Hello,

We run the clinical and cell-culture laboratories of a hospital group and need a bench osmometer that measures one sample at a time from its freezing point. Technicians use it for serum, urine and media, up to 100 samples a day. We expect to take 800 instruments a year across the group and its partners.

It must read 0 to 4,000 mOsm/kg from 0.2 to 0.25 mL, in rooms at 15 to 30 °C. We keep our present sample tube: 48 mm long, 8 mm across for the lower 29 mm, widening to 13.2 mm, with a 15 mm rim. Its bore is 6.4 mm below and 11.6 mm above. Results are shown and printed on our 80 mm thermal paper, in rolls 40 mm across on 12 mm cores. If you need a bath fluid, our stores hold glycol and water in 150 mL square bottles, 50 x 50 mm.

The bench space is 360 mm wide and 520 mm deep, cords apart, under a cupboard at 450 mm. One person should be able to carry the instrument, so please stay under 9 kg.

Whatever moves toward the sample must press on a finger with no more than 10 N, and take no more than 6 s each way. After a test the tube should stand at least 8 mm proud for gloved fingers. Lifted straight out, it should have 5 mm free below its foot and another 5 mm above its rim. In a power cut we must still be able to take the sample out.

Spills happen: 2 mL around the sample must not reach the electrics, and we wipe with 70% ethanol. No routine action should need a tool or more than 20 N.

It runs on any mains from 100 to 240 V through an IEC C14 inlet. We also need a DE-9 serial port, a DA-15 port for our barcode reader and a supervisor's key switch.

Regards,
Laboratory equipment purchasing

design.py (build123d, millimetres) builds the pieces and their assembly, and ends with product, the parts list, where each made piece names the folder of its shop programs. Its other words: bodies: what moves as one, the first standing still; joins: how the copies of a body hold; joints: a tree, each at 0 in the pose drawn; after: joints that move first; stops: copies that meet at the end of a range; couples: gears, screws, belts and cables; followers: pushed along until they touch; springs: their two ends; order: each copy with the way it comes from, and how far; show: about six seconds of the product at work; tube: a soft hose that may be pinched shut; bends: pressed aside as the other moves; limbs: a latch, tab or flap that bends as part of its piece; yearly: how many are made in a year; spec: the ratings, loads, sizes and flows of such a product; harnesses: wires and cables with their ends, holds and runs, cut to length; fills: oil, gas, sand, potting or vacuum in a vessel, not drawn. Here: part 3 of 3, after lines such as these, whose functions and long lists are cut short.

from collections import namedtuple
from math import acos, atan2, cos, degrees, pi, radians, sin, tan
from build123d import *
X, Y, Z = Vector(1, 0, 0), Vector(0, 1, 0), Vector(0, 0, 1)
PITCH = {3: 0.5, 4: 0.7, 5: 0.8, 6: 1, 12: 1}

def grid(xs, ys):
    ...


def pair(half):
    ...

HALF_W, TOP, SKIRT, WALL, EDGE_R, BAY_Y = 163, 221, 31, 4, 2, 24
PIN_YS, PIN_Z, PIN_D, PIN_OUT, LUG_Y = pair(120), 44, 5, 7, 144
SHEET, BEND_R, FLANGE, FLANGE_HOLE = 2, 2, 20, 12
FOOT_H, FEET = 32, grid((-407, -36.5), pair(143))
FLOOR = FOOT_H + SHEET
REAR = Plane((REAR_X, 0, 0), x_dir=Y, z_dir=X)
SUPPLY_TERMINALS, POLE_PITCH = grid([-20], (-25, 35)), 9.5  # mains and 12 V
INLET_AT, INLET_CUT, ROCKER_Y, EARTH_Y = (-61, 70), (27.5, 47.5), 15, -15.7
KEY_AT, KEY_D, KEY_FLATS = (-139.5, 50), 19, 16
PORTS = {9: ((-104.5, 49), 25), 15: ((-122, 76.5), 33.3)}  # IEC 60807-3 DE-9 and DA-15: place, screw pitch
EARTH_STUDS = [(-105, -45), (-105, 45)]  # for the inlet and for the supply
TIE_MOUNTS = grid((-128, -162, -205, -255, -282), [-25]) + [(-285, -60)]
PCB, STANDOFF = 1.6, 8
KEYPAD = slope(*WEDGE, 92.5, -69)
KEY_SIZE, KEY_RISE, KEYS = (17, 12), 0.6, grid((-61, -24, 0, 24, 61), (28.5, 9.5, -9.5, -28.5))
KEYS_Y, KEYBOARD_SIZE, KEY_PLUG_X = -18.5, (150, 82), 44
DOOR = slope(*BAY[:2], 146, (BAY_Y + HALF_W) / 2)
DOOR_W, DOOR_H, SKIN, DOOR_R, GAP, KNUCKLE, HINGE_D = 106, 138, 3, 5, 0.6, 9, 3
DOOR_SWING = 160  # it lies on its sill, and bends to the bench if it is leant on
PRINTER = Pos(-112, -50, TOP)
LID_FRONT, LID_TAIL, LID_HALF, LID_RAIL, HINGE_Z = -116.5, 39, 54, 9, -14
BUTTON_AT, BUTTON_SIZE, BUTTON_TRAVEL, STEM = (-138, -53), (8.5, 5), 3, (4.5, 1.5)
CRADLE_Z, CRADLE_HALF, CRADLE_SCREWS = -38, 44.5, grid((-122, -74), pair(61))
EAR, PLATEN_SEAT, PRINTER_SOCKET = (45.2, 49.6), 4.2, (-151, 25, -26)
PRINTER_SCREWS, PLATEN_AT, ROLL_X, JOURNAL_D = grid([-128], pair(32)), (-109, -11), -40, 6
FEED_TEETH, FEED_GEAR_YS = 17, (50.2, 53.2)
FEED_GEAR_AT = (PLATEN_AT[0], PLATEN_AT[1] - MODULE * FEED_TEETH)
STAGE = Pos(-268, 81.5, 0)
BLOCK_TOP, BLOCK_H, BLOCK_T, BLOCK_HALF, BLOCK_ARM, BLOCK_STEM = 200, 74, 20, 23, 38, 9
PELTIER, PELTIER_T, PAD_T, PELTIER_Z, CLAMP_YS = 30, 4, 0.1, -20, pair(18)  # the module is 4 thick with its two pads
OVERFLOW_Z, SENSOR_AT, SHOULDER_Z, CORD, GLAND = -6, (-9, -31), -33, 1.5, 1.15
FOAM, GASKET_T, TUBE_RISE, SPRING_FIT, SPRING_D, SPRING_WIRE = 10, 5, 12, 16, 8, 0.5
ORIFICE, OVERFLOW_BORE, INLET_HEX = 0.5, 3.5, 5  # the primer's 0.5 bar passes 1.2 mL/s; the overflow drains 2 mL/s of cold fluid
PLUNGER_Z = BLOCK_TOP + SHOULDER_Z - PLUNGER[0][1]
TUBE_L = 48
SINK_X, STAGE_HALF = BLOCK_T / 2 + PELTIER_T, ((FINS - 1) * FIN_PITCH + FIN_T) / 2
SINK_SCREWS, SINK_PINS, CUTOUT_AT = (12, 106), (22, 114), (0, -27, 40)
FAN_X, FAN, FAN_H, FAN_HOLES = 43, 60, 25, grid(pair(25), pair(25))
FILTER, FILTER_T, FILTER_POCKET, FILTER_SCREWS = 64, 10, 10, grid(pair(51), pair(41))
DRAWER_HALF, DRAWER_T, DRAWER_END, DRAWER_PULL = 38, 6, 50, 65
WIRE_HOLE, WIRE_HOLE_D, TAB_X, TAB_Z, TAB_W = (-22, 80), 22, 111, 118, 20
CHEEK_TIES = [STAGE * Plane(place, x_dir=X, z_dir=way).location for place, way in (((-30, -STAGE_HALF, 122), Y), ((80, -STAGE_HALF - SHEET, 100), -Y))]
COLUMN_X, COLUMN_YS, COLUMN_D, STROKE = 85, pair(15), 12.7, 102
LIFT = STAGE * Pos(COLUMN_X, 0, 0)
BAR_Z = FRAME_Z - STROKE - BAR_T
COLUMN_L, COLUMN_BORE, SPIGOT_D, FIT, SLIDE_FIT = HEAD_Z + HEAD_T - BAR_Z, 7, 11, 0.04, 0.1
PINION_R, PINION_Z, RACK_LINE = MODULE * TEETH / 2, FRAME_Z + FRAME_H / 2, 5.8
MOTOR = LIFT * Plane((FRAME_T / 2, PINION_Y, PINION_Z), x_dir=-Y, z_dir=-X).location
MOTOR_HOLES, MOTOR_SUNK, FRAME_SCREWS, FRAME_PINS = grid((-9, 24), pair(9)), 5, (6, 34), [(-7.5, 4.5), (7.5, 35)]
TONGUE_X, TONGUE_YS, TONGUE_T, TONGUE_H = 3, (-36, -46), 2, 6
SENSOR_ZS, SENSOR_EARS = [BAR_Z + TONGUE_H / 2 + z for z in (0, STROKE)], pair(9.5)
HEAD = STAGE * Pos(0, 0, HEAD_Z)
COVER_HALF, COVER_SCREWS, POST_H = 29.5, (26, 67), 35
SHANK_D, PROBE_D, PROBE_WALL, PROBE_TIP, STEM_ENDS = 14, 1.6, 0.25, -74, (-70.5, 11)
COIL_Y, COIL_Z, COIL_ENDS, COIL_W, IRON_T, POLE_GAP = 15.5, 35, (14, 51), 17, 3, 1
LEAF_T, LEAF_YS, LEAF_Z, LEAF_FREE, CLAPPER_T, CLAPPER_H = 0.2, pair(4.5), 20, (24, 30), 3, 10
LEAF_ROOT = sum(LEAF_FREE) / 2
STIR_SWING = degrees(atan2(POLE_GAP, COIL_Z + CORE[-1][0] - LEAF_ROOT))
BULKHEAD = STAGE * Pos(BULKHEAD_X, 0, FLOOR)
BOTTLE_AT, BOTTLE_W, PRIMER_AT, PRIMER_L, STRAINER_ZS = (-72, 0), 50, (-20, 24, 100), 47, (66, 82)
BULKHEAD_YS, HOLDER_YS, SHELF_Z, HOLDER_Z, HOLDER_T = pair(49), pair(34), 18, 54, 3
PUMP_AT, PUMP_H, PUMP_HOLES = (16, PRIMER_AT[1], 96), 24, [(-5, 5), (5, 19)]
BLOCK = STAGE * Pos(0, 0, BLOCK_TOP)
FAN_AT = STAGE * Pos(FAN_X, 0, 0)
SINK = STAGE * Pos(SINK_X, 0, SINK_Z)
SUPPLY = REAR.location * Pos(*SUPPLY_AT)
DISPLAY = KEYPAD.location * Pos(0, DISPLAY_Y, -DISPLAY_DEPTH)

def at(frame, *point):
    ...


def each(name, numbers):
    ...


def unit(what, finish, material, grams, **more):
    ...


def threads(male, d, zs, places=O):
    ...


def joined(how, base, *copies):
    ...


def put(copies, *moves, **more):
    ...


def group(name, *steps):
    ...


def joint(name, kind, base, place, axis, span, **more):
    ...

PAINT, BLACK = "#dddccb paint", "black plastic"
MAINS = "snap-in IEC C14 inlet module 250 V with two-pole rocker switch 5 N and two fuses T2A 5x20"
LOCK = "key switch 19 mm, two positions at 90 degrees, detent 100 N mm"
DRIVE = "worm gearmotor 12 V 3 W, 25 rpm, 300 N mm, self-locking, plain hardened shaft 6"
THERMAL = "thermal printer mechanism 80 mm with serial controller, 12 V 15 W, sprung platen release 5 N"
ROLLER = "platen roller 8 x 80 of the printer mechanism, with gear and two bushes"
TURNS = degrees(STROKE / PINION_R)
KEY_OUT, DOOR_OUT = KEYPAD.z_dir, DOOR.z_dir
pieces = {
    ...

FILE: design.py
    "Wire set screw with thread lock": unit("dog point set screw ISO 4028 M3x6", "blackened steel", "steel", 0.2, threads=threads(True, 3, (0, -4.25))),
    "Block washer": unit("stack of four disc springs 8 x 3.2 x 0.5, 300 N", "blackened steel", "spring steel", 0.7),
    "Block bush": unit("insulating shoulder washer for M3, 8 x 3 and 4 x 10", BLACK, "PPS-GF40", 0.3),
    "Thermal pad": unit("phase-change thermal pad 30 x 30 x 0.1", "grey plastic", "silicone", 0.2),
    "Foot": unit("screw-on rubber foot 25 x 32 with moulded-in washer", "black rubber", "rubber", 16),
    "Mains module": unit(MAINS, BLACK, "PA6 V0", 40),
    "Mains rocker": unit(MAINS, BLACK, "PA6 V0", 1),
    "Key switch": unit(LOCK, "chrome", "zinc", 35, threads=threads(True, KEY_D, (0, -14))),
    "Key cylinder": unit(LOCK, "chrome", "zinc", 10),
    "Supervisor key": unit("flat key of the lock", "chrome", "brass", 5),
    "Key switch nut": unit("panel nut M19x1", "zinc steel", "steel", 4, threads=threads(False, KEY_D, (0, 3))),
    "Serial port": unit("D-sub DE-9 plug, solder cups, threaded flange", "steel", "steel", 7, threads=threads(False, 3, (0, -3), grid(pair(PORTS[9][1] / 2), [0]))),
    "Barcode port": unit("D-sub DA-15 socket, solder cups, threaded flange", BLACK, "steel", 9, threads=threads(False, 3, (0, -3), grid(pair(PORTS[15][1] / 2), [0]))),
    "Jack screw": unit("D-sub jack screw, 4-40 UNC socket, M3x6 stud", "chrome", "brass", 1, threads=threads(True, 3, (0, -6))),
    "Supply standoff": unit("blind self-clinching standoff M3x10", "zinc steel", "steel", 1.5, threads=threads(False, 3, (-10, -3))),
    "Cover post": unit("hex spacer M3x35, male-female", "chrome", "brass", 7, threads=threads(True, 3, (0, -6)) + threads(False, 3, (POST_H, POST_H - 7))),
    "Board spacer": unit("nylon spacer 6 x 3.2 x 5", "white plastic", "PA6", 0.1),
    "Power supply": unit("enclosed power supply 100-250 V ac to 12 V 100 W, covered terminals", "aluminium", "aluminium", 380),
    "Fan": unit("fan 60 x 25, 12 V 2.5 W, 45 m3/h", BLACK, "PBT-GF30", 60),
    "Peltier module": unit("Peltier module 30 x 30 x 3.8, sealed, 12 V 48 W", "white ceramic", "alumina", 14),
    "Thermal cut-out": unit("thermal cut-out TO-220, opens at 70 C, 5 A, with leads", BLACK, "PBT-GF30", 3),
    "Block thermistor": unit("NTC thermistor probe 3 x 22, 2252 ohm, with leads", "stainless steel", "stainless steel 304", 1),
    "Probe thermistor": unit("glass bead NTC thermistor 0.8, 2252 ohm, with sleeved leads", "dark grey glass", "glass", 0.2),
    "Gearmotor": unit(DRIVE, "zinc steel", "zinc", 155, threads=threads(False, 3, (0, -8), MOTOR_HOLES)),
    "Gearmotor shaft": unit(DRIVE, "steel", "steel", 6),
    "Roller clutch": unit("drawn cup roller clutch HFL0615, 6 x 10 x 15", "steel", "steel", 4),
    "Column bush": unit("oil-filled sintered bronze bush 1/2 x 9/16 x 1/2 inch", "bronze", "sintered bronze", 3),
    "End sensor": unit("slotted optical sensor 5 V, gap 5, with leads", BLACK, "PC", 2),
    "Cable grommet": unit("slit rubber cable grommet for a 7 hole", "black rubber", "rubber", 0.3),
    "Tie mount": unit("self-adhesive cable tie mount 13 x 13", "white plastic", "PA6", 0.3),
    "Wire bushing": unit("nylon snap bushing for a 22 hole", BLACK, "PA6", 1),
    "Hose bushing": unit("nylon snap bushing for an 11 hole", BLACK, "PA6", 0.3),
    "Inlet fitting": unit("straight hose barb M12x1 for 3.2 bore, with O-ring groove and 0.5 orifice", "white plastic", "PVDF", 5, threads=threads(True, 12, (0, 7))),
    "Overflow fitting": unit("hose barb M6 for 4.8 bore, with sealing face", "white plastic", "PVDF", 1, threads=threads(True, 6, (0, -5))),
    "Primer pump": unit("primer bulb with two check valves, 15 N", "white plastic", "PVC", 12),
    "Fluid pump": unit("diaphragm liquid pump 12 V 1 W, 5 mL/min", BLACK, "PPS-GF40", 40,
                       threads=[{"male": False, "d": 3, "pitch": PITCH[3], "from": [SHEET - PUMP_AT[0], *p], "to": [SHEET - PUMP_AT[0] + 8, *p]} for p in PUMP_HOLES]),
    "Fluid filter": unit("in-line filter 100 um for hose of 3.2 bore", "white plastic", "PP", 1),
    **{f"{n} hose": unit("silicone hose 6.4 x 3.2", "clear", "silicone", g, flexible=True) for n, g in (("Suction", 6), ("Filter", 0.5), ("Primer", 2.5), ("Feed", 3))},
    "Return hose": unit("silicone hose 8 x 4.8", "clear", "silicone", 6, flexible=True),
    "Fluid bottle": unit("square bottle 150 mL of heat transfer fluid", "white plastic", "HDPE", 20),
    "Sample tube": unit("osmometer sample tube 0.25 mL", "clear", "PP medical", 1),
    "Magnetic catch": unit("snap-in catch 13 x 6 with ferrite magnet, holds 4 N", BLACK, "PA6", 5),
    "Display": unit("vacuum fluorescent display module 20 x 2, serial, 5 V 0.8 W", "black glass", "glass", 50),
    "Printer": unit(THERMAL, BLACK, "PC", 140, threads=threads(False, 3, (CRADLE_Z + SHEET, CRADLE_Z + SHEET + 8), PRINTER_SCREWS)),
    "Printer release": unit(THERMAL, "steel", "steel", 1),
    "Printer gear": unit(THERMAL, "white plastic", "acetal (POM)", 0.3),
    "Platen": unit(ROLLER, "black rubber", "steel", 12),
    "Platen gear": unit(ROLLER, "white plastic", "acetal (POM)", 0.3),
    "Platen bush": unit(ROLLER, "bronze", "sintered bronze", 0.4),
    "Paper roll": unit("thermal paper roll 80 x 40", "white paper", "paper", 75, prop=True),
}

bodies = {
    "frame": ["Chassis-1"],
    "pinion": ["Pinion-1", "Roller clutch-1", "Gearmotor shaft-1", "Pinion clip-1"],
    "head": [f"{n}-1" for n in ("Guide column", "Rack column", "Stop bar", "Head chassis", "Head cover", "Mandrel", "Probe stem", "Probe tip", "Probe thermistor", "Probe set screw",
                                "Coil frame", "Coil core", "Bobbin", "Coil", "Core screw with thread lock", "Yoke spring", "Yoke", "Clapper", "Stir wire", "Head board")] + each("Column set screw with thread lock", 4)
    + [c for n in ("Cable grommet", "Mandrel set screw", "Coil frame screw with thread lock", "Leaf washer", "Leaf screw with thread lock", "Yoke screw with thread lock", "Wire set screw with thread lock",
                   "Board spacer", "Head board screw", "Cover post", "Cover screw") for c in each(n, 2)],
    "plunger": ["Plunger-1"],
    "tube": ["Sample tube-1"],
    "door": ["Door-1", *each("Door pin", 2), *each("Strike", 2)],
    "lid": ["Printer lid-1", *each("Platen bush", 2), *each("Lid pin", 2)],
    "platen": ["Platen-1", "Platen gear-1"],
    "feed": ["Printer gear-1"],
    "release": ["Printer release-1", "Release button-1"],
    "paper": ["Paper spindle-1", "Paper roll-1"],  # they also turn in their slots as paper is drawn off
    "filter": ["Filter frame-1", "Air filter-1"],
    "bottle": ["Fluid bottle-1"],
    "rocker": ["Mains rocker-1"],
    "key": ["Key cylinder-1"],
    "blade": ["Supervisor key-1"],
}

joins = [
    # Nuts, standoffs and stud are self-clinching
    *joined("press", "Chassis-1", *each("Foot nut", 4), *each("Supply standoff", 4), *each("Fan standoff", 4), *each("Filter nut", 4), *each("Earth stud", 2)),
    *joined("press", "Partition-1", *each("Partition nut", 2), *each("Floor nut", 2), *each("Board standoff", 6)),
    *joined("press", "Right cheek-1", *each("Floor nut", (3, 5)), *each("Deck nut", (1, 3)), *each("Sensor nut", 4)),
    *joined("press", "Left cheek-1", *each("Floor nut", (4, 6)), *each("Deck nut", (2, 4))),
    *joined("press", "Bulkhead-1", *each("Floor nut", (7, 8)), *each("Holder nut", 2)),
    *joined("press", "Lift frame-1", *each("Column bush", 4), *each("Stage dowel", (3, 4, 7, 8))),
    *joined("press", "Heat sink-1", *each("Stage dowel", (1, 2, 5, 6))),
    *joined("press", "Pinion-1", "Roller clutch-1"),  # its rollers wedge on the plain, hardened shaft, and carry up to 1.7 N m
    *joined("press", "Door-1", *each("Door pin", 2)),
    *joined("weld", "Probe stem-1", "Probe tip-1"),  # by laser, before the bead goes in
    *joined("press", "Guide column-1", *each("Cable grommet", 2)),
    # The hoses are stretched over barbs
    *joined("press", "Suction hose-1", "Fluid filter-1"),
    *joined("press", "Filter hose-1", "Fluid filter-1", "Primer pump-1"),
    *joined("press", "Primer hose-1", "Primer pump-1", "Fluid pump-1"),
    *joined("press", "Feed hose-1", "Fluid pump-1", "Inlet fitting-1"),
    *joined("press", "Return hose-1", "Overflow fitting-1"),
    *joined("rests", "Paper spindle-1", "Paper roll-1"),
    *joined("snap", "Chassis-1", "Mains module-1"),
    *joined("snap", "Housing-1", *each("Magnetic catch", 2)),
    *joined("snap", "Right cheek-1", "Wire bushing-1"),
    *joined("snap", "Bulkhead-1", *each("Hose bushing", 2)),
    *joined("snap", "Printer lid-1", *each("Platen bush", 2)),
    # Keypad, pane, tray, tie mounts and foam are self-adhesive, and the winding is held by its varnish
    *joined("glue", "Housing-1", *each("Housing insert", 4), *each("Display insert", 4), *each("Cradle insert", 4), *each("Housing pin", 2),
            "Key board-1", "Display pane-1", "Keypad overlay-1"),
    *joined("glue", "Chassis-1", "Drip tray-1", *each("Tie mount", len(TIE_MOUNTS))),
    *joined("glue", "Right cheek-1", *each("Tie mount", (7, 8))),
    *joined("glue", "Deck-1", "Deck seal-1"),
    *joined("glue", "Filter frame-1", "Air filter-1"),
    *joined("glue", "Keypad spacer-1", "Key board-1", "Keypad overlay-1"),
    *joined("glue", "Door-1", *each("Strike", 2)),
    *joined("glue", "Printer lid-1", *each("Lid pin", 2)),
    *joined("glue", "Printer release-1", "Release button-1"),
    *joined("glue", "Cold block-1", "Block thermistor-1", "Front foam-1", "Back foam-1", *each("Side foam", 4)),
    *joined("glue", "Front foam-1", "Front foam-2"),
    *joined("glue", "Probe stem-1", "Probe thermistor-1"),  # potted inside the closed stem
    *joined("glue", "Bobbin-1", "Coil-1", "Coil core-1"),
]

joints = [
    joint("pinion", "hinge", "frame", at(MOTOR, 0, 0, 0), -X, [0, TURNS], holds_by=["Gearmotor-1", "Gearmotor shaft-1"]),
    joint("head", "slide", "frame", at(LIFT, 0, COLUMN_YS[1], PINION_Z), Z, [0, STROKE]),
    joint("plunger", "slide", "frame", at(STAGE, 0, 0, PLUNGER_Z), Z, [0, TUBE_RISE]),
    joint("tube", "slide", "plunger", at(BLOCK, 0, 0, 0), Z, [0, 43], comes_out=True, after={"pinion": TURNS, "plunger": TUBE_RISE}),
    joint("door", "hinge", "frame", at(DOOR, 0, 0, -DOOR_R), -Y, [0, DOOR_SWING], holds_by=["Magnetic catch-1", "Strike-1"]),
    joint("release", "slide", "frame", at(PRINTER, *BUTTON_AT, -15), -Z, [0, BUTTON_TRAVEL]),
    joint("lid", "hinge", "frame", at(PRINTER, 0, 0, HINGE_Z), Y, [0, 90], after={"release": BUTTON_TRAVEL}),  # latched by its platen inside the printer
    joint("paper", "slide", "frame", at(PRINTER, ROLL_X, 0, HINGE_Z), Z, [0, 60], comes_out=True, holds_by="hand", after={"lid": 90}),
    joint("feed", "hinge", "frame", at(PRINTER, FEED_GEAR_AT[0], FEED_GEAR_YS[0] + 2, FEED_GEAR_AT[1]), Y, None),
    joint("platen", "hinge", "lid", at(PRINTER, PLATEN_AT[0], FEED_GEAR_YS[0] + 2, PLATEN_AT[1]), Y, None),
    joint("filter", "slide", "frame", at(FAN_AT, 0, 0, FOOT_H - FILTER_POCKET / 2), Y, [0, 100], loose=True),
    joint("bottle", "slide", "frame", at(BULKHEAD, *BOTTLE_AT, SHELF_Z), Z, [0, 150], comes_out=True, holds_by="hand", after={"door": DOOR_SWING}),
    joint("rocker", "hinge", "frame", at(REAR, INLET_AT[0], INLET_AT[1] + ROCKER_Y, 1), Z, [0, 20]),
    joint("key", "hinge", "frame", at(REAR, *KEY_AT, 0), -X, [0, 90]),
    joint("blade", "slide", "key", at(REAR, *KEY_AT, 0), X, [0, 16], comes_out=True),
]

order = [
    put("Chassis-1"),
    put(each("Foot nut", 4) + each("Filter nut", 4), Z * 30),
    put(each("Fan standoff", 4) + each("Earth stud", 2), -Z * 30),
    put(each("Supply standoff", 4), X * 30),
    put(each("Foot", 4) + ["Filter holder-1"], -Z * 30),
    put(each("Foot screw", 4) + each("Filter screw", 4), -Z * 50),
    put(["Mains module-1", "Mains rocker-1"], X * 50),
    put(["Key switch-1", "Key cylinder-1"], X * 50),
    put(["Key switch nut-1", "Serial port-1", "Barcode port-1", "Power supply-1"], -X * 50),
    put(each("Jack screw", 4), X * 30),
    put(each("Supply screw", 4), -X * 50),
    put(["Fan-1", "Drip tray-1", *each("Earth washer", 2), *each("Tie mount", len(TIE_MOUNTS))], Z * 40),
    put(["Air duct-1", *each("Earth nut", 2)], Z * 40),
    put(each("Fan screw", 4), Z * 130),
    group("electronics", put("Partition-1"), put(each("Partition nut", 2), -X * 20), put(each("Floor nut", 2), Z * 10), put(each("Board standoff", 6), -Y * 20),
          put("Control board-1", Y * 30), put(each("Board screw", 6), Y * 30)),
    put("@electronics", Z * 200),
    put(each("Partition washer", 2), X * 20),
    put(each("Partition screw", 2), X * 20),
    put(each("Floor screw", 2), -Z * 20),
    group("chamber", put("Cold block-1"), put("Plunger-1", -Z * 60), put("Plunger spring-1", -Z * 60), put("Inlet O-ring-1", -Z * 30), put("Inlet fitting-1", -Z * 30),
          put(["Overflow fitting-1", "Block thermistor-1"], -X * 30), put("Mouth O-ring-1", Z * 20), put("Chamber mouth-1", Z * 20),
          put(each("Mouth screw", 2), Z * 30), put("Deck gasket-1", Z * 20), put("Back foam-1", X * 20)),
    group("wheel", put("Pinion-1"), put("Roller clutch-1", X * 20)),
    group("drive", put(["Gearmotor-1", "Gearmotor shaft-1"]), put("@wheel", -X * 30), put("Pinion clip-1", Y * 20)),
    group("lift", put("Lift frame-1"), put(each("Stage dowel", (3, 4)), -Y * 20), put(each("Stage dowel", (7, 8)), Y * 20),
          put(each("Column bush", (1, 2)), -Z * 30), put(each("Column bush", (3, 4)), Z * 30),
          put(["Guide column-1", "Rack column-1"], Z * 200), put("Stop bar-1", -Z * 20), put(each("Column set screw with thread lock", (1, 2)), X * 30),
          put("@drive", X * 40), put(each("Motor screw", 4), -X * 40)),
    group("right", put("Right cheek-1"), put(each("Floor nut", (3, 5)), Z * 10), put(each("Deck nut", (1, 3)), -Z * 10), put(["Wire bushing-1", "Tie mount-8", *each("Sensor nut", 4)], -Y * 20),
          put(["Tie mount-7", *each("End sensor", 2)], Y * 30), put(each("Sensor screw", 4), Y * 30)),
    group("left", put("Left cheek-1"), put(each("Floor nut", (4, 6)), Z * 10), put(each("Deck nut", (2, 4)), -Z * 10)),
    group("stage", put("Heat sink-1"), put(each("Stage dowel", (1, 2)), -Y * 20), put(each("Stage dowel", (5, 6)), Y * 20),
          put("Thermal pad-2", -X * 20), put(["Peltier module-1", "Thermal cut-out-1"], -X * 20), put("Thermal pad-1", -X * 20), put("@chamber", -X * 40),
          put(each("Block bush", 2), -X * 20), put(each("Block washer", 2), -X * 20),
          put(each("Block screw", 2) + ["Cut-out screw-1"], -X * 50),
          *[put(f"Side foam-{n}", Y * way) for n, way in ((2, 40), (1, 40), (3, -40), (4, -40))], put("Front foam-1", -X * 30), put("Front foam-2", -X * 30),
          put("@right", -Y * 40), put(each("Cheek screw", (1, 2)), -Y * 20), put("@lift", Y * 120), put(each("Cheek screw", (3, 4)), -Y * 20),
          put("@left", Y * 40), put(each("Cheek screw", (5, 6, 7, 8)), Y * 20), put("Deck-1", Z * 30), put(each("Deck screw", 4) + ["Deck seal-1"], Z * 20)),
    put("@stage", Z * 200),
    put(each("Floor screw", (3, 4, 5, 6)), -Z * 20),
    group("bay", put("Bulkhead-1"), put(each("Floor nut", (7, 8)), Z * 10), put(each("Holder nut", 2), X * 20), put(["Bottle holder-1", *each("Hose bushing", 2)], -X * 20),
          put("Fluid pump-1", X * 20), put(each("Holder screw", 2) + each("Pump screw", 2), -X * 20)),
    put("@bay", -X * 8, Z * 200),
    put(each("Floor screw", (7, 8)), -Z * 20),
    group("primer", put("Primer pump-1"), put("Filter hose-1", -Z * 20), put("Fluid filter-1", -Z * 20)),
    put("Primer hose-1", in_place="threaded"),
    put("@primer", -Z * 10, -X * 100),
    put("Fluid bottle-1", Z * 200),
    *[put(f"{n} hose-1", in_place="threaded") for n in ("Feed", "Suction", "Return")],
    put("Sample tube-1", Z * 60),  # the user puts it in, with the head up
    group("magnet", put("Bobbin-1"), put("Coil-1", in_place="wound"), put("Coil core-1", -X * 40)),
    group("vibrator", put("Coil frame-1"), put("@magnet", Z * 30), put("Core screw with thread lock-1", X * 20), put("Yoke spring-1", -X * 20), put(each("Leaf washer", 2), -X * 20),
          put(each("Leaf screw with thread lock", 2), -X * 20), put("Clapper-1", Z * 20), put("Yoke-1", -X * 20), put(each("Yoke screw with thread lock", 2), -X * 30)),
    group("sheath", put("Probe stem-1"), put("Probe tip-1", -Z * 10)),
    group("probe", put("Mandrel-1"), put("@sheath", -Z * 60), put("Probe thermistor-1", Z * 100), put("Probe set screw-1", -X * 20)),
    group("head", put("Head chassis-1"), put("@vibrator", Z * 30), put(each("Coil frame screw with thread lock", 2), -Z * 20), put("Stir wire-1", -Z * 60),
          put(each("Wire set screw with thread lock", 2), -Y * 20), put("@probe", -Z * 100), put("Mandrel set screw-1", -X * 20), put("Mandrel set screw-2", -Y * 20),
          put(each("Board spacer", 2) + each("Cover post", 2), Z * 50), put("Head board-1", Z * 50), put(each("Head board screw", 2), Z * 50)),
    put("@head", Z * 110),
    put(each("Column set screw with thread lock", (3, 4)), X * 20),
    put("Cable grommet-1", -Z * 10, X * 40),  # the slit grommets close round the cable once it is through the open column
    put("Cable grommet-2", Z * 20),
    group("lid", put("Printer lid-1"), put(["Platen-1", "Platen gear-1", *each("Platen bush", 2)], -Z * 20)),
    group("paper", put("Paper spindle-1"), put("Paper roll-1", Y * 100)),
    group("printer", put("Printer cradle-1"), put(["Printer-1", "Printer release-1", "Printer gear-1"], Z * 40), put(each("Printer screw", 2), -Z * 20), put("Release button-1", Z * 20),
          put("@paper", Z * 50), put("@lid", Z * 50), put("Lid pin-1", -Y * 30), put("Lid pin-2", Y * 30)),
    group("door", put("Door-1"), put(each("Strike", 2), -DOOR_OUT * 20)),
    group("housing", put("Housing-1"), put(each("Housing insert", 4) + each("Housing pin", 2), X * 30), put(each("Cradle insert", 4), -Z * 30),
          put(each("Display insert", 4), -KEY_OUT * 30), put("Display-1", -KEY_OUT * 30), put(each("Display screw", 4), -KEY_OUT * 30),
          put(["Key board-1", "Display pane-1"], KEY_OUT * 30), put("Keypad spacer-1", KEY_OUT * 30), put("Keypad overlay-1", KEY_OUT * 30),
          put(each("Magnetic catch", 2), DOOR_OUT * 30), put("@door", DOOR_OUT * 30), put("Door pin-1", -Y * 20, -DOOR_OUT * 30), put("Door pin-2", Y * 20, -DOOR_OUT * 30),
          put("@printer", -Z * 220), put("Printer tub-1", -Z * 220), put(each("Cradle screw", 4), -Z * 30)),
    put("@housing", -X * PIN_OUT, Z * 280),
    put(each("Housing washer", 4), X * 30),
    put(each("Housing screw", 4), X * 40),
    put("Head cover-1", Z * 70),
    put(each("Cover screw", 2), Z * 20),
    group("filter", put("Filter frame-1"), put("Air filter-1", Z * 20)),
    put("@filter", Y * 140),
    put("Supervisor key-1", X * 30),
]

COLOURS = {"12V": "red", "+5V": "orange", "GND": "black", "L": "brown", "N": "blue", "PE": "green-yellow"}


def plug(ref, board="Control board-1"):
    return {"board": board, "ref": ref}


def end(copy, by, place, out, row, **more):
    return {"on": copy, "by": by, "at": place, "out": out, "row": row, **more}


def wires(a, b, nets, size, amps, first=1, pins=range(1, 10)):
    """One wire a net, from pin `first` of end a onward to the pins of end b; amps is the most that any of them carries."""
    spare = ("white", "yellow", "violet", "grey")
    return [[net, f"{a}.{first + n}", f"{b}.{pins[n]}", f"{size} {COLOURS.get(net[-3:], spare[n % 4])}", amps] for n, net in enumerate(nets.split())]


def link(name, after, a, b, nets, size, amps, *way, holds=(), **run):
    """A harness without branches."""
    return {"name": name, "after": after, "ends": {"a": a, "b": b}, "holds": dict(holds),
            "runs": [{"via": ["a", *way, "b"], **run}], "wires": wires("a", "b", nets, size, amps)}


def floor_tie(n):
    return {"tie": f"Tie mount-{n}", "at": (*TIE_MOUNTS[n - 1], FLOOR + 6.5), "along": Y}


def cheek_tie(n):
    return {"tie": f"Tie mount-{len(TIE_MOUNTS) + n}", "at": at(CHEEK_TIES[n - 1], 0, 0, 6), "along": Z}


def in_bushing(y, z):
    return at(STAGE, WIRE_HOLE[0], y - STAGE_HALF, WIRE_HOLE[1] + z)


INLET, GUIDE = REAR.location * Pos(*INLET_AT, -30), LIFT * Pos(0, COLUMN_YS[0], BAR_Z)
MAINS_POLES = at(SUPPLY, *SUPPLY_TERMINALS[0], -54)
harnesses = [
    link("Mains", "Power supply-1", end("Mains module-1", "spade 4.8", at(INLET, 0, ROCKER_Y, 0), -X, Y, pitch=12),
         end("Power supply-1", "ferrule", MAINS_POLES - Y * POLE_PITCH / 2, -X, -Y, pitch=POLE_PITCH), "L N", "0.75 mm2", 1, 100, cover="sleeve"),
    link("Earth", "Earth washer-1", end("Mains module-1", "spade 4.8", at(INLET, 0, EARTH_Y, 0), -X, Y),
         end("Earth stud-1", "ring M4", (*EARTH_STUDS[0], FLOOR + 0.8), X, Z), "PE", "0.75 mm2", 0, 55),
    link("Supply earth", "Earth washer-2", end("Power supply-1", "ferrule", MAINS_POLES + Y * POLE_PITCH, -X, Y),
         end("Earth stud-2", "ring M4", (*EARTH_STUDS[1], FLOOR + 0.8), -Y, Z), "PE", "0.75 mm2", 0, 80),
    link("Supply", "@electronics", plug("J1"), end("Power supply-1", "ferrule", at(SUPPLY, *SUPPLY_TERMINALS[1], -54), -X, Y, pitch=POLE_PITCH),
         "VIN GND", "AWG18", 6.5, 75, "tie", 150, holds={"tie": floor_tie(1)}, cover="twisted"),
    {"name": "Ports", "after": "@electronics",
     "ends": {"board": plug("J8"), "key": end("Key switch-1", "solder", at(REAR, *KEY_AT, -28), -X, Y, pitch=6),
              **{f"d{n}": end(copy, "solder", at(REAR, *PORTS[n][0], -11), -X, Y, pitch=2.77) for n, copy in ((9, "Serial port-1"), (15, "Barcode port-1"))}},
     "holds": {"fork": {"at": (-85, -105, 80), "along": (0.3, -0.5, -0.8)}},
     "runs": [{"via": ["board", 75, "fork"], "cover": "ties"}, ["fork", 65, "d9"], ["fork", 60, "d15"], ["fork", 65, "key"]],
     "wires": [*wires("board", "d9", "RS232_OUT RS232_IN GND", "AWG26", 0.01, pins=(3, 2, 5)), *wires("board", "d15", "SCAN_5V GND SCAN_IN", "AWG26", 0.1, first=4, pins=(1, 9, 10)),
               *wires("board", "key", "KEY_IN GND", "AWG26", 0.001, first=7)]},
    {"name": "Front", "after": "@electronics",  # these leads and the printer's are long enough to lift the housing over the head and lay it beside the chassis
     "ends": {"matrix": plug("J9"), "text": plug("J10"), "keys": plug("J1", "Key board-1"), "display": end("Display-1", "JST PH 3", at(DISPLAY, 30, 0, -PCB - 6), -KEY_OUT, Y)},
     "holds": {"tie": floor_tie(6)},
     "runs": [{"via": ["matrix", 145, "tie", 470, (-335, -125, 42), (-385, -110, 42), (-395, -20, 42), (-350, -5, 65), (-350, -80, 95), "keys"], "cover": "ties"},
              {"via": ["text", 150, "tie", 500, (-335, -105, 48), (-365, -85, 50), (-365, -25, 52), (-325, -5, 90), (-315, -70, 140), "display"], "cover": "twisted"}],
     "wires": wires("matrix", "keys", "ROW1 ROW2 ROW3 ROW4 COL1 COL2 COL3 COL4 COL5", "AWG28", 0.001) + wires("text", "display", "+5V GND DISPLAY_TX", "AWG26", 0.16)},
    link("Printer", "@electronics", plug("J11"), end("Printer-1", "JST XH 4", at(PRINTER, *PRINTER_SOCKET), -X, Y),
         "PRINT_12V GND PRINT_TX PRINT_BUSY", "AWG24", 1.3, 480, (-190, -45, 90), (-225, -5, 100), (-265, -35, 110), (-225, -65, 125), (-205, -25, 140), (-255, -5, 155), (-300, -20, 175), cover="twisted"),
    {"name": "Cooler", "after": "@stage",
     "ends": {"power": plug("J2"), "air": plug("J3"), "fan": end("Fan-1", "lead", at(FAN_AT, -FAN / 2, -15, FLOOR + 20), -X, Y),
              "pump": end("Fluid pump-1", "lead", at(BULKHEAD * Pos(PUMP_AT), 0, -34, PUMP_H / 2 - 10), -Z, X),
              "cutout": end("Thermal cut-out-1", "solder", at(SINK * Pos(CUTOUT_AT), -3, 0, -13), -Z, Y, pitch=5),
              "module": end("Peltier module-1", "lead", at(BLOCK, (BLOCK_T + PELTIER_T) / 2, 0, PELTIER_Z - PELTIER / 2), -Z, Y)},
     "holds": {"tie": floor_tie(4), "fork": {"at": in_bushing(10, -3), "along": Y}},
     "runs": [["power", 75, "tie"], ["air", 85, "tie"], ["tie", 95, in_bushing(-15, -5), "fork"], ["fork", 55, "fan"], ["fork", 50, "cutout"],
              ["fork", 80, "pump"], ["fork", 125, at(BLOCK, BLOCK_T / 2, -4, -88), "module"]],
     "wires": [["COOL_12V", "power.1", "cutout.1", "AWG20 red", 4], ["FUSED", "cutout.2", "module.1", "AWG20 red", 4], ["COOL", "power.3", "module.2", "AWG20 black", 4],
               *wires("air", "fan", "FAN_12V GND", "AWG26", 0.2), *wires("air", "pump", "FAN_12V PUMP", "AWG26", 0.1, first=4)]},
    link("Block sensor", "@stage", plug("J7"), end("Block thermistor-1", "lead", at(BLOCK, -20, *SENSOR_AT), -X, Y),
         "BLOCK AGND", "AWG26", 0.001, 115, "tie", 125, in_bushing(-15, 3), in_bushing(8, 7), "wall", 85, holds={"tie": floor_tie(5), "wall": cheek_tie(1)}, cover="twisted"),
    {"name": "Lift", "after": "@stage",
     "ends": {"drive": plug("J4"), "limits": plug("J5"), "motor": end("Gearmotor-1", "solder", at(MOTOR, 62, 0, -12.5), -Y, X, pitch=14),
              **{name: end(f"End sensor-{n + 1}", "lead", at(LIFT, TONGUE_X + 6.5, 8 - STAGE_HALF, SENSOR_ZS[n]), X, Z) for n, name in enumerate(("down", "up"))}},
     "holds": {"fork": {"at": (-145, 10, 100), "along": Y}, "tie": floor_tie(2)},
     "runs": [["drive", 80, "tie"], ["limits", 100, "tie"], {"via": ["tie", 85, "fork"], "cover": "ties"}, ["fork", 110, "motor"], ["fork", 65, "down"], ["fork", 90, "up"]],
     "wires": [["LIFT_A", "drive.1", "motor.1", "AWG24 red", 0.3], ["LIFT_B", "drive.3", "motor.2", "AWG24 black", 0.3],
               *wires("limits", "down", "+5V GND HEAD_DOWN", "AWG26", 0.02), *wires("limits", "up", "+5V GND HEAD_UP", "AWG26", 0.02, first=4)]},
    {"name": "Head", "after": "@head",  # hangs in a U from the cheek's tab and runs up the hollow column
     "ends": {"board": plug("J6"), "head": {**plug("J1", "Head board-1"), "fitted_in_place": True}},
     "holds": {"tie": floor_tie(3), "wall": cheek_tie(2), "tab": {"tie": "Right cheek-1", "at": at(STAGE, TAB_X + 1.5, COLUMN_YS[0], TAB_Z), "along": Z},
               **{name: {"by": f"Cable grommet-{n}", "at": at(GUIDE, 0, 0, z), "along": Z} for name, n, z in (("foot", 1, 2), ("top", 2, COLUMN_L - 2))}},
     "runs": [{"via": ["board", 95, "tie", 95, "wall", 115, (-170, 20, 135), (-155, 45, 142), "tab"], "cover": "sleeve"},
              ["tab", 112, at(GUIDE, 27, 0, 0), at(GUIDE, 14, 0, -17), "foot", 194, "top", 70, at(GUIDE, -17, 0, 225), "head"]],
     "wires": wires("board", "head", "HEAD_12V COIL", "AWG28 silicone", 0.35),
     "cables": [{"kind": "1x0.05 screened robot cable", "d": 1.3, "from": "board", "to": "head", "cores": [["PROBE", "3", "3", "white", 0.001], ["AGND", "4", "4", "screen", 0.001]]}]},
    link("Probe", "Head board-1", plug("J3", "Head board-1"), end("Probe thermistor-1", "lead", at(HEAD, 0, 0, STEM_ENDS[1] + 1), Z, X),
         "PROBE AGND", "AWG30 PTFE", 0.001, 55, at(HEAD, 10, -13, 32), cover="twisted"),
    link("Coil", "Head board-1", plug("J2", "Head board-1"), end("Coil-1", "lead", at(HEAD, 43, COIL_Y - 9, COIL_Z), -Y, X), "HEAD_12V COIL", "AWG28", 0.35, 30),
]


def act(name, joint, to, grip, place, by, curve, start=0):
    return {"act": name, "joint": joint, "from": start, "to": to, "grip": grip, "at": place, "by": by, "curve": curve, "source": "worked"}


TUBE_RIM = at(BLOCK, 0, 0, SHOULDER_Z + TUBE_L - 2)
acts = [
    act("switch on", "rocker", 20, "Mains rocker-1", at(REAR, INLET_AT[0] + 7, INLET_AT[1] + ROCKER_Y, 6), ["Mains module-1"], [(0, 0), (8, 5), (12, -1), (20, 0)]),
    act("open the fluid door", "door", DOOR_SWING, "Door-1", at(DOOR, 0, 124, 4), each("Magnetic catch", 2), [(0, 9), (2, 1), (10, 0.2), (DOOR_SWING, -0.2)]),
    act("lift out the bottle", "bottle", 150, "Fluid bottle-1", at(BULKHEAD, *BOTTLE_AT, 86), [], [(0, 1.8), (150, 1.8)]),
    act("tube from hole", "tube", 43, "Sample tube-1", TUBE_RIM, ["suction"], [(0, 0.3), (10, 0.1), (43, 0.01)]),
    {"act": "squeeze the primer bulb", "mate": "primer bulb 22 x 47", "grip": "Primer pump-1", "at": at(BULKHEAD * Pos(PRIMER_AT), 0, 0, PRIMER_L / 2),
     "by": ["back pressure"], "curve": [(0, 0), (8, 10), (14, 15)], "source": "worked"},
    act("tube into hole", "tube", 0, "Sample tube-1", TUBE_RIM, ["back pressure"], [(43, 0), (10, 0.05), (0, 0.3)], start=43),
    {"act": "key press", "mate": "fingertip", "grip": "Keypad overlay-1", "at": at(KEYPAD, KEYS[-1][0], KEYS_Y + KEYS[-1][1], KEY_RISE),
     "by": ["Key board-1"], "curve": [(0, 0), (0.15, 0.5), (0.35, 3.4), (0.4, 3)], "source": "worked"},
    act("press the printer release", "release", BUTTON_TRAVEL, "Release button-1", at(PRINTER, *BUTTON_AT, 8), ["Printer-1"], [(0, 2), (BUTTON_TRAVEL, 5)]),
    act("open the printer lid", "lid", 90, "Printer lid-1", at(PRINTER, -60, 0, 12), [], [(0, 0.7), (45, 0.5), (90, 0)]),
    act("lift out the paper roll", "paper", 60, "Paper roll-1", at(PRINTER, ROLL_X, 0, HINGE_Z + 10), [], [(0, 0.9), (60, 0.9)]),
    act("pull out the air filter", "filter", 100, "Filter frame-1", at(FAN_AT, 0, DRAWER_PULL + 12, FOOT_H - FILTER_POCKET + 2), [["Air filter-1", "Housing-1"]], [(0, 0.3), (45, 0.3), (50, 2), (100, 2)]),
    act("turn the supervisor key", "key", 90, "Supervisor key-1", at(REAR, *KEY_AT, 14), ["Key switch-1"], [(0, 0), (30, 100), (60, -30), (90, 0)]),
]

product = {
    "name": "Single-sample freezing point osmometer",
    "yearly": 800,
    "pieces": pieces, "bodies": bodies, "joins": joins, "joints": joints, "order": order, "harnesses": harnesses,
    # The stirrer has its whole swing with the head up; in a tube the wire strikes the wall first
    "limbs": [{"name": "stirrer", "of": "Yoke spring-1", "box": [(-COIL_W, LEAF_ROOT, -1), (COIL_W, COIL_Z + CLAPPER_H, 1)],
               "at": at(HEAD, COIL_ENDS[0] - LEAF_T / 2, COIL_Y, LEAF_ROOT), "axis": Y, "range": pair(STIR_SWING), "after": {"pinion": TURNS},
               "with": ["Yoke-1", "Clapper-1", "Stir wire-1", *each("Yoke screw with thread lock", 2), *each("Wire set screw with thread lock", 2)]}],
    "couples": [{"follows": "head", "drive": "pinion", "ratio": STROKE / TURNS, "between": ["Rack column-1", "Pinion-1"]},
                {"follows": "platen", "drive": "feed", "ratio": -1, "between": ["Platen gear-1", "Printer gear-1"]}],
    "bends": [["Suction hose-1", "Fluid bottle-1"], ["Return hose-1", "Fluid bottle-1"]],  # both hang free in the open neck and are drawn out of it
    "followers": [{"joint": "plunger", "between": ["Sample tube-1", "Mandrel-1"], "toward": 1}],
    "springs": [{"copy": "Plunger spring-1", "from": ["frame", at(STAGE, 0, 0, PLUNGER_Z - SPRING_FIT)], "to": ["plunger", at(STAGE, 0, 0, PLUNGER_Z)]}],
    "stops": [{"joint": name, "at": value, "between": copies} for name, value, *copies in (
        ("head", 0, "Head chassis-1", "Deck-1"), ("head", STROKE, "Stop bar-1", "Lift frame-1"), ("plunger", TUBE_RISE, "Plunger-1", "Cold block-1"),
        ("stirrer", STIR_SWING, "Clapper-1", "Coil core-1"), ("door", 0, "Strike-1", "Magnetic catch-1"), ("door", DOOR_SWING, "Door-1", "Housing-1"),
        ("lid", 0, "Platen bush-1", "Printer-1"), ("lid", 90, "Printer lid-1", "Printer cradle-1"), ("release", BUTTON_TRAVEL, "Release button-1", "Printer-1"))],
    "fills": [{"in": "Fluid bottle-1", "of": "glycol and water", "litres": 0.15}],
    # The lift takes 5 s each way, the pump tops up the well for 6 s once the head is down, and the stirrer is driven at its resonance near 42 Hz
    "show": [{"move": {"rocker": 20}, "light": True, "seconds": 0.3}, {"move": {"pinion": TURNS, "release": BUTTON_TRAVEL}, "seconds": 1.4},
             {"move": {"tube": 30, "door": DOOR_SWING, "lid": 90}, "seconds": 0.9}, {"move": {"tube": 0, "door": 0, "lid": 0}, "seconds": 0.9},
             {"move": {"pinion": 0, "release": 0}, "seconds": 1.4}, *[{"move": {"stirrer": a}, "seconds": 0.15} for a in (0.9, -0.9) * 3 + (0,)],
             {"move": {"feed": -360}, "seconds": 0.5}],
    "spec": {"size": [469, 2 * HALF_W, 293], "grams": 7300, "volts": 230, "watts": 95, "acts": acts,  # any mains from 100 to 250 V
             "wetted": ["Sample tube-1", "Probe stem-1", "Probe tip-1", "Stir wire-1"], "meets": ["water", "ethanol"], "range_c": [-20, 35],
             "work": [{"drive": "pinion", "by": "motor", "out": "head", "travel": STROKE, "newtons": 15, "rated": 300}],
             "flows": [{"of": "glycol and water", "bar": 0.5, "in": at(BLOCK, 0, 0, -BLOCK_H - INLET_HEX - 7), "out": at(BLOCK, -21, 0, OVERFLOW_Z)}]},
}
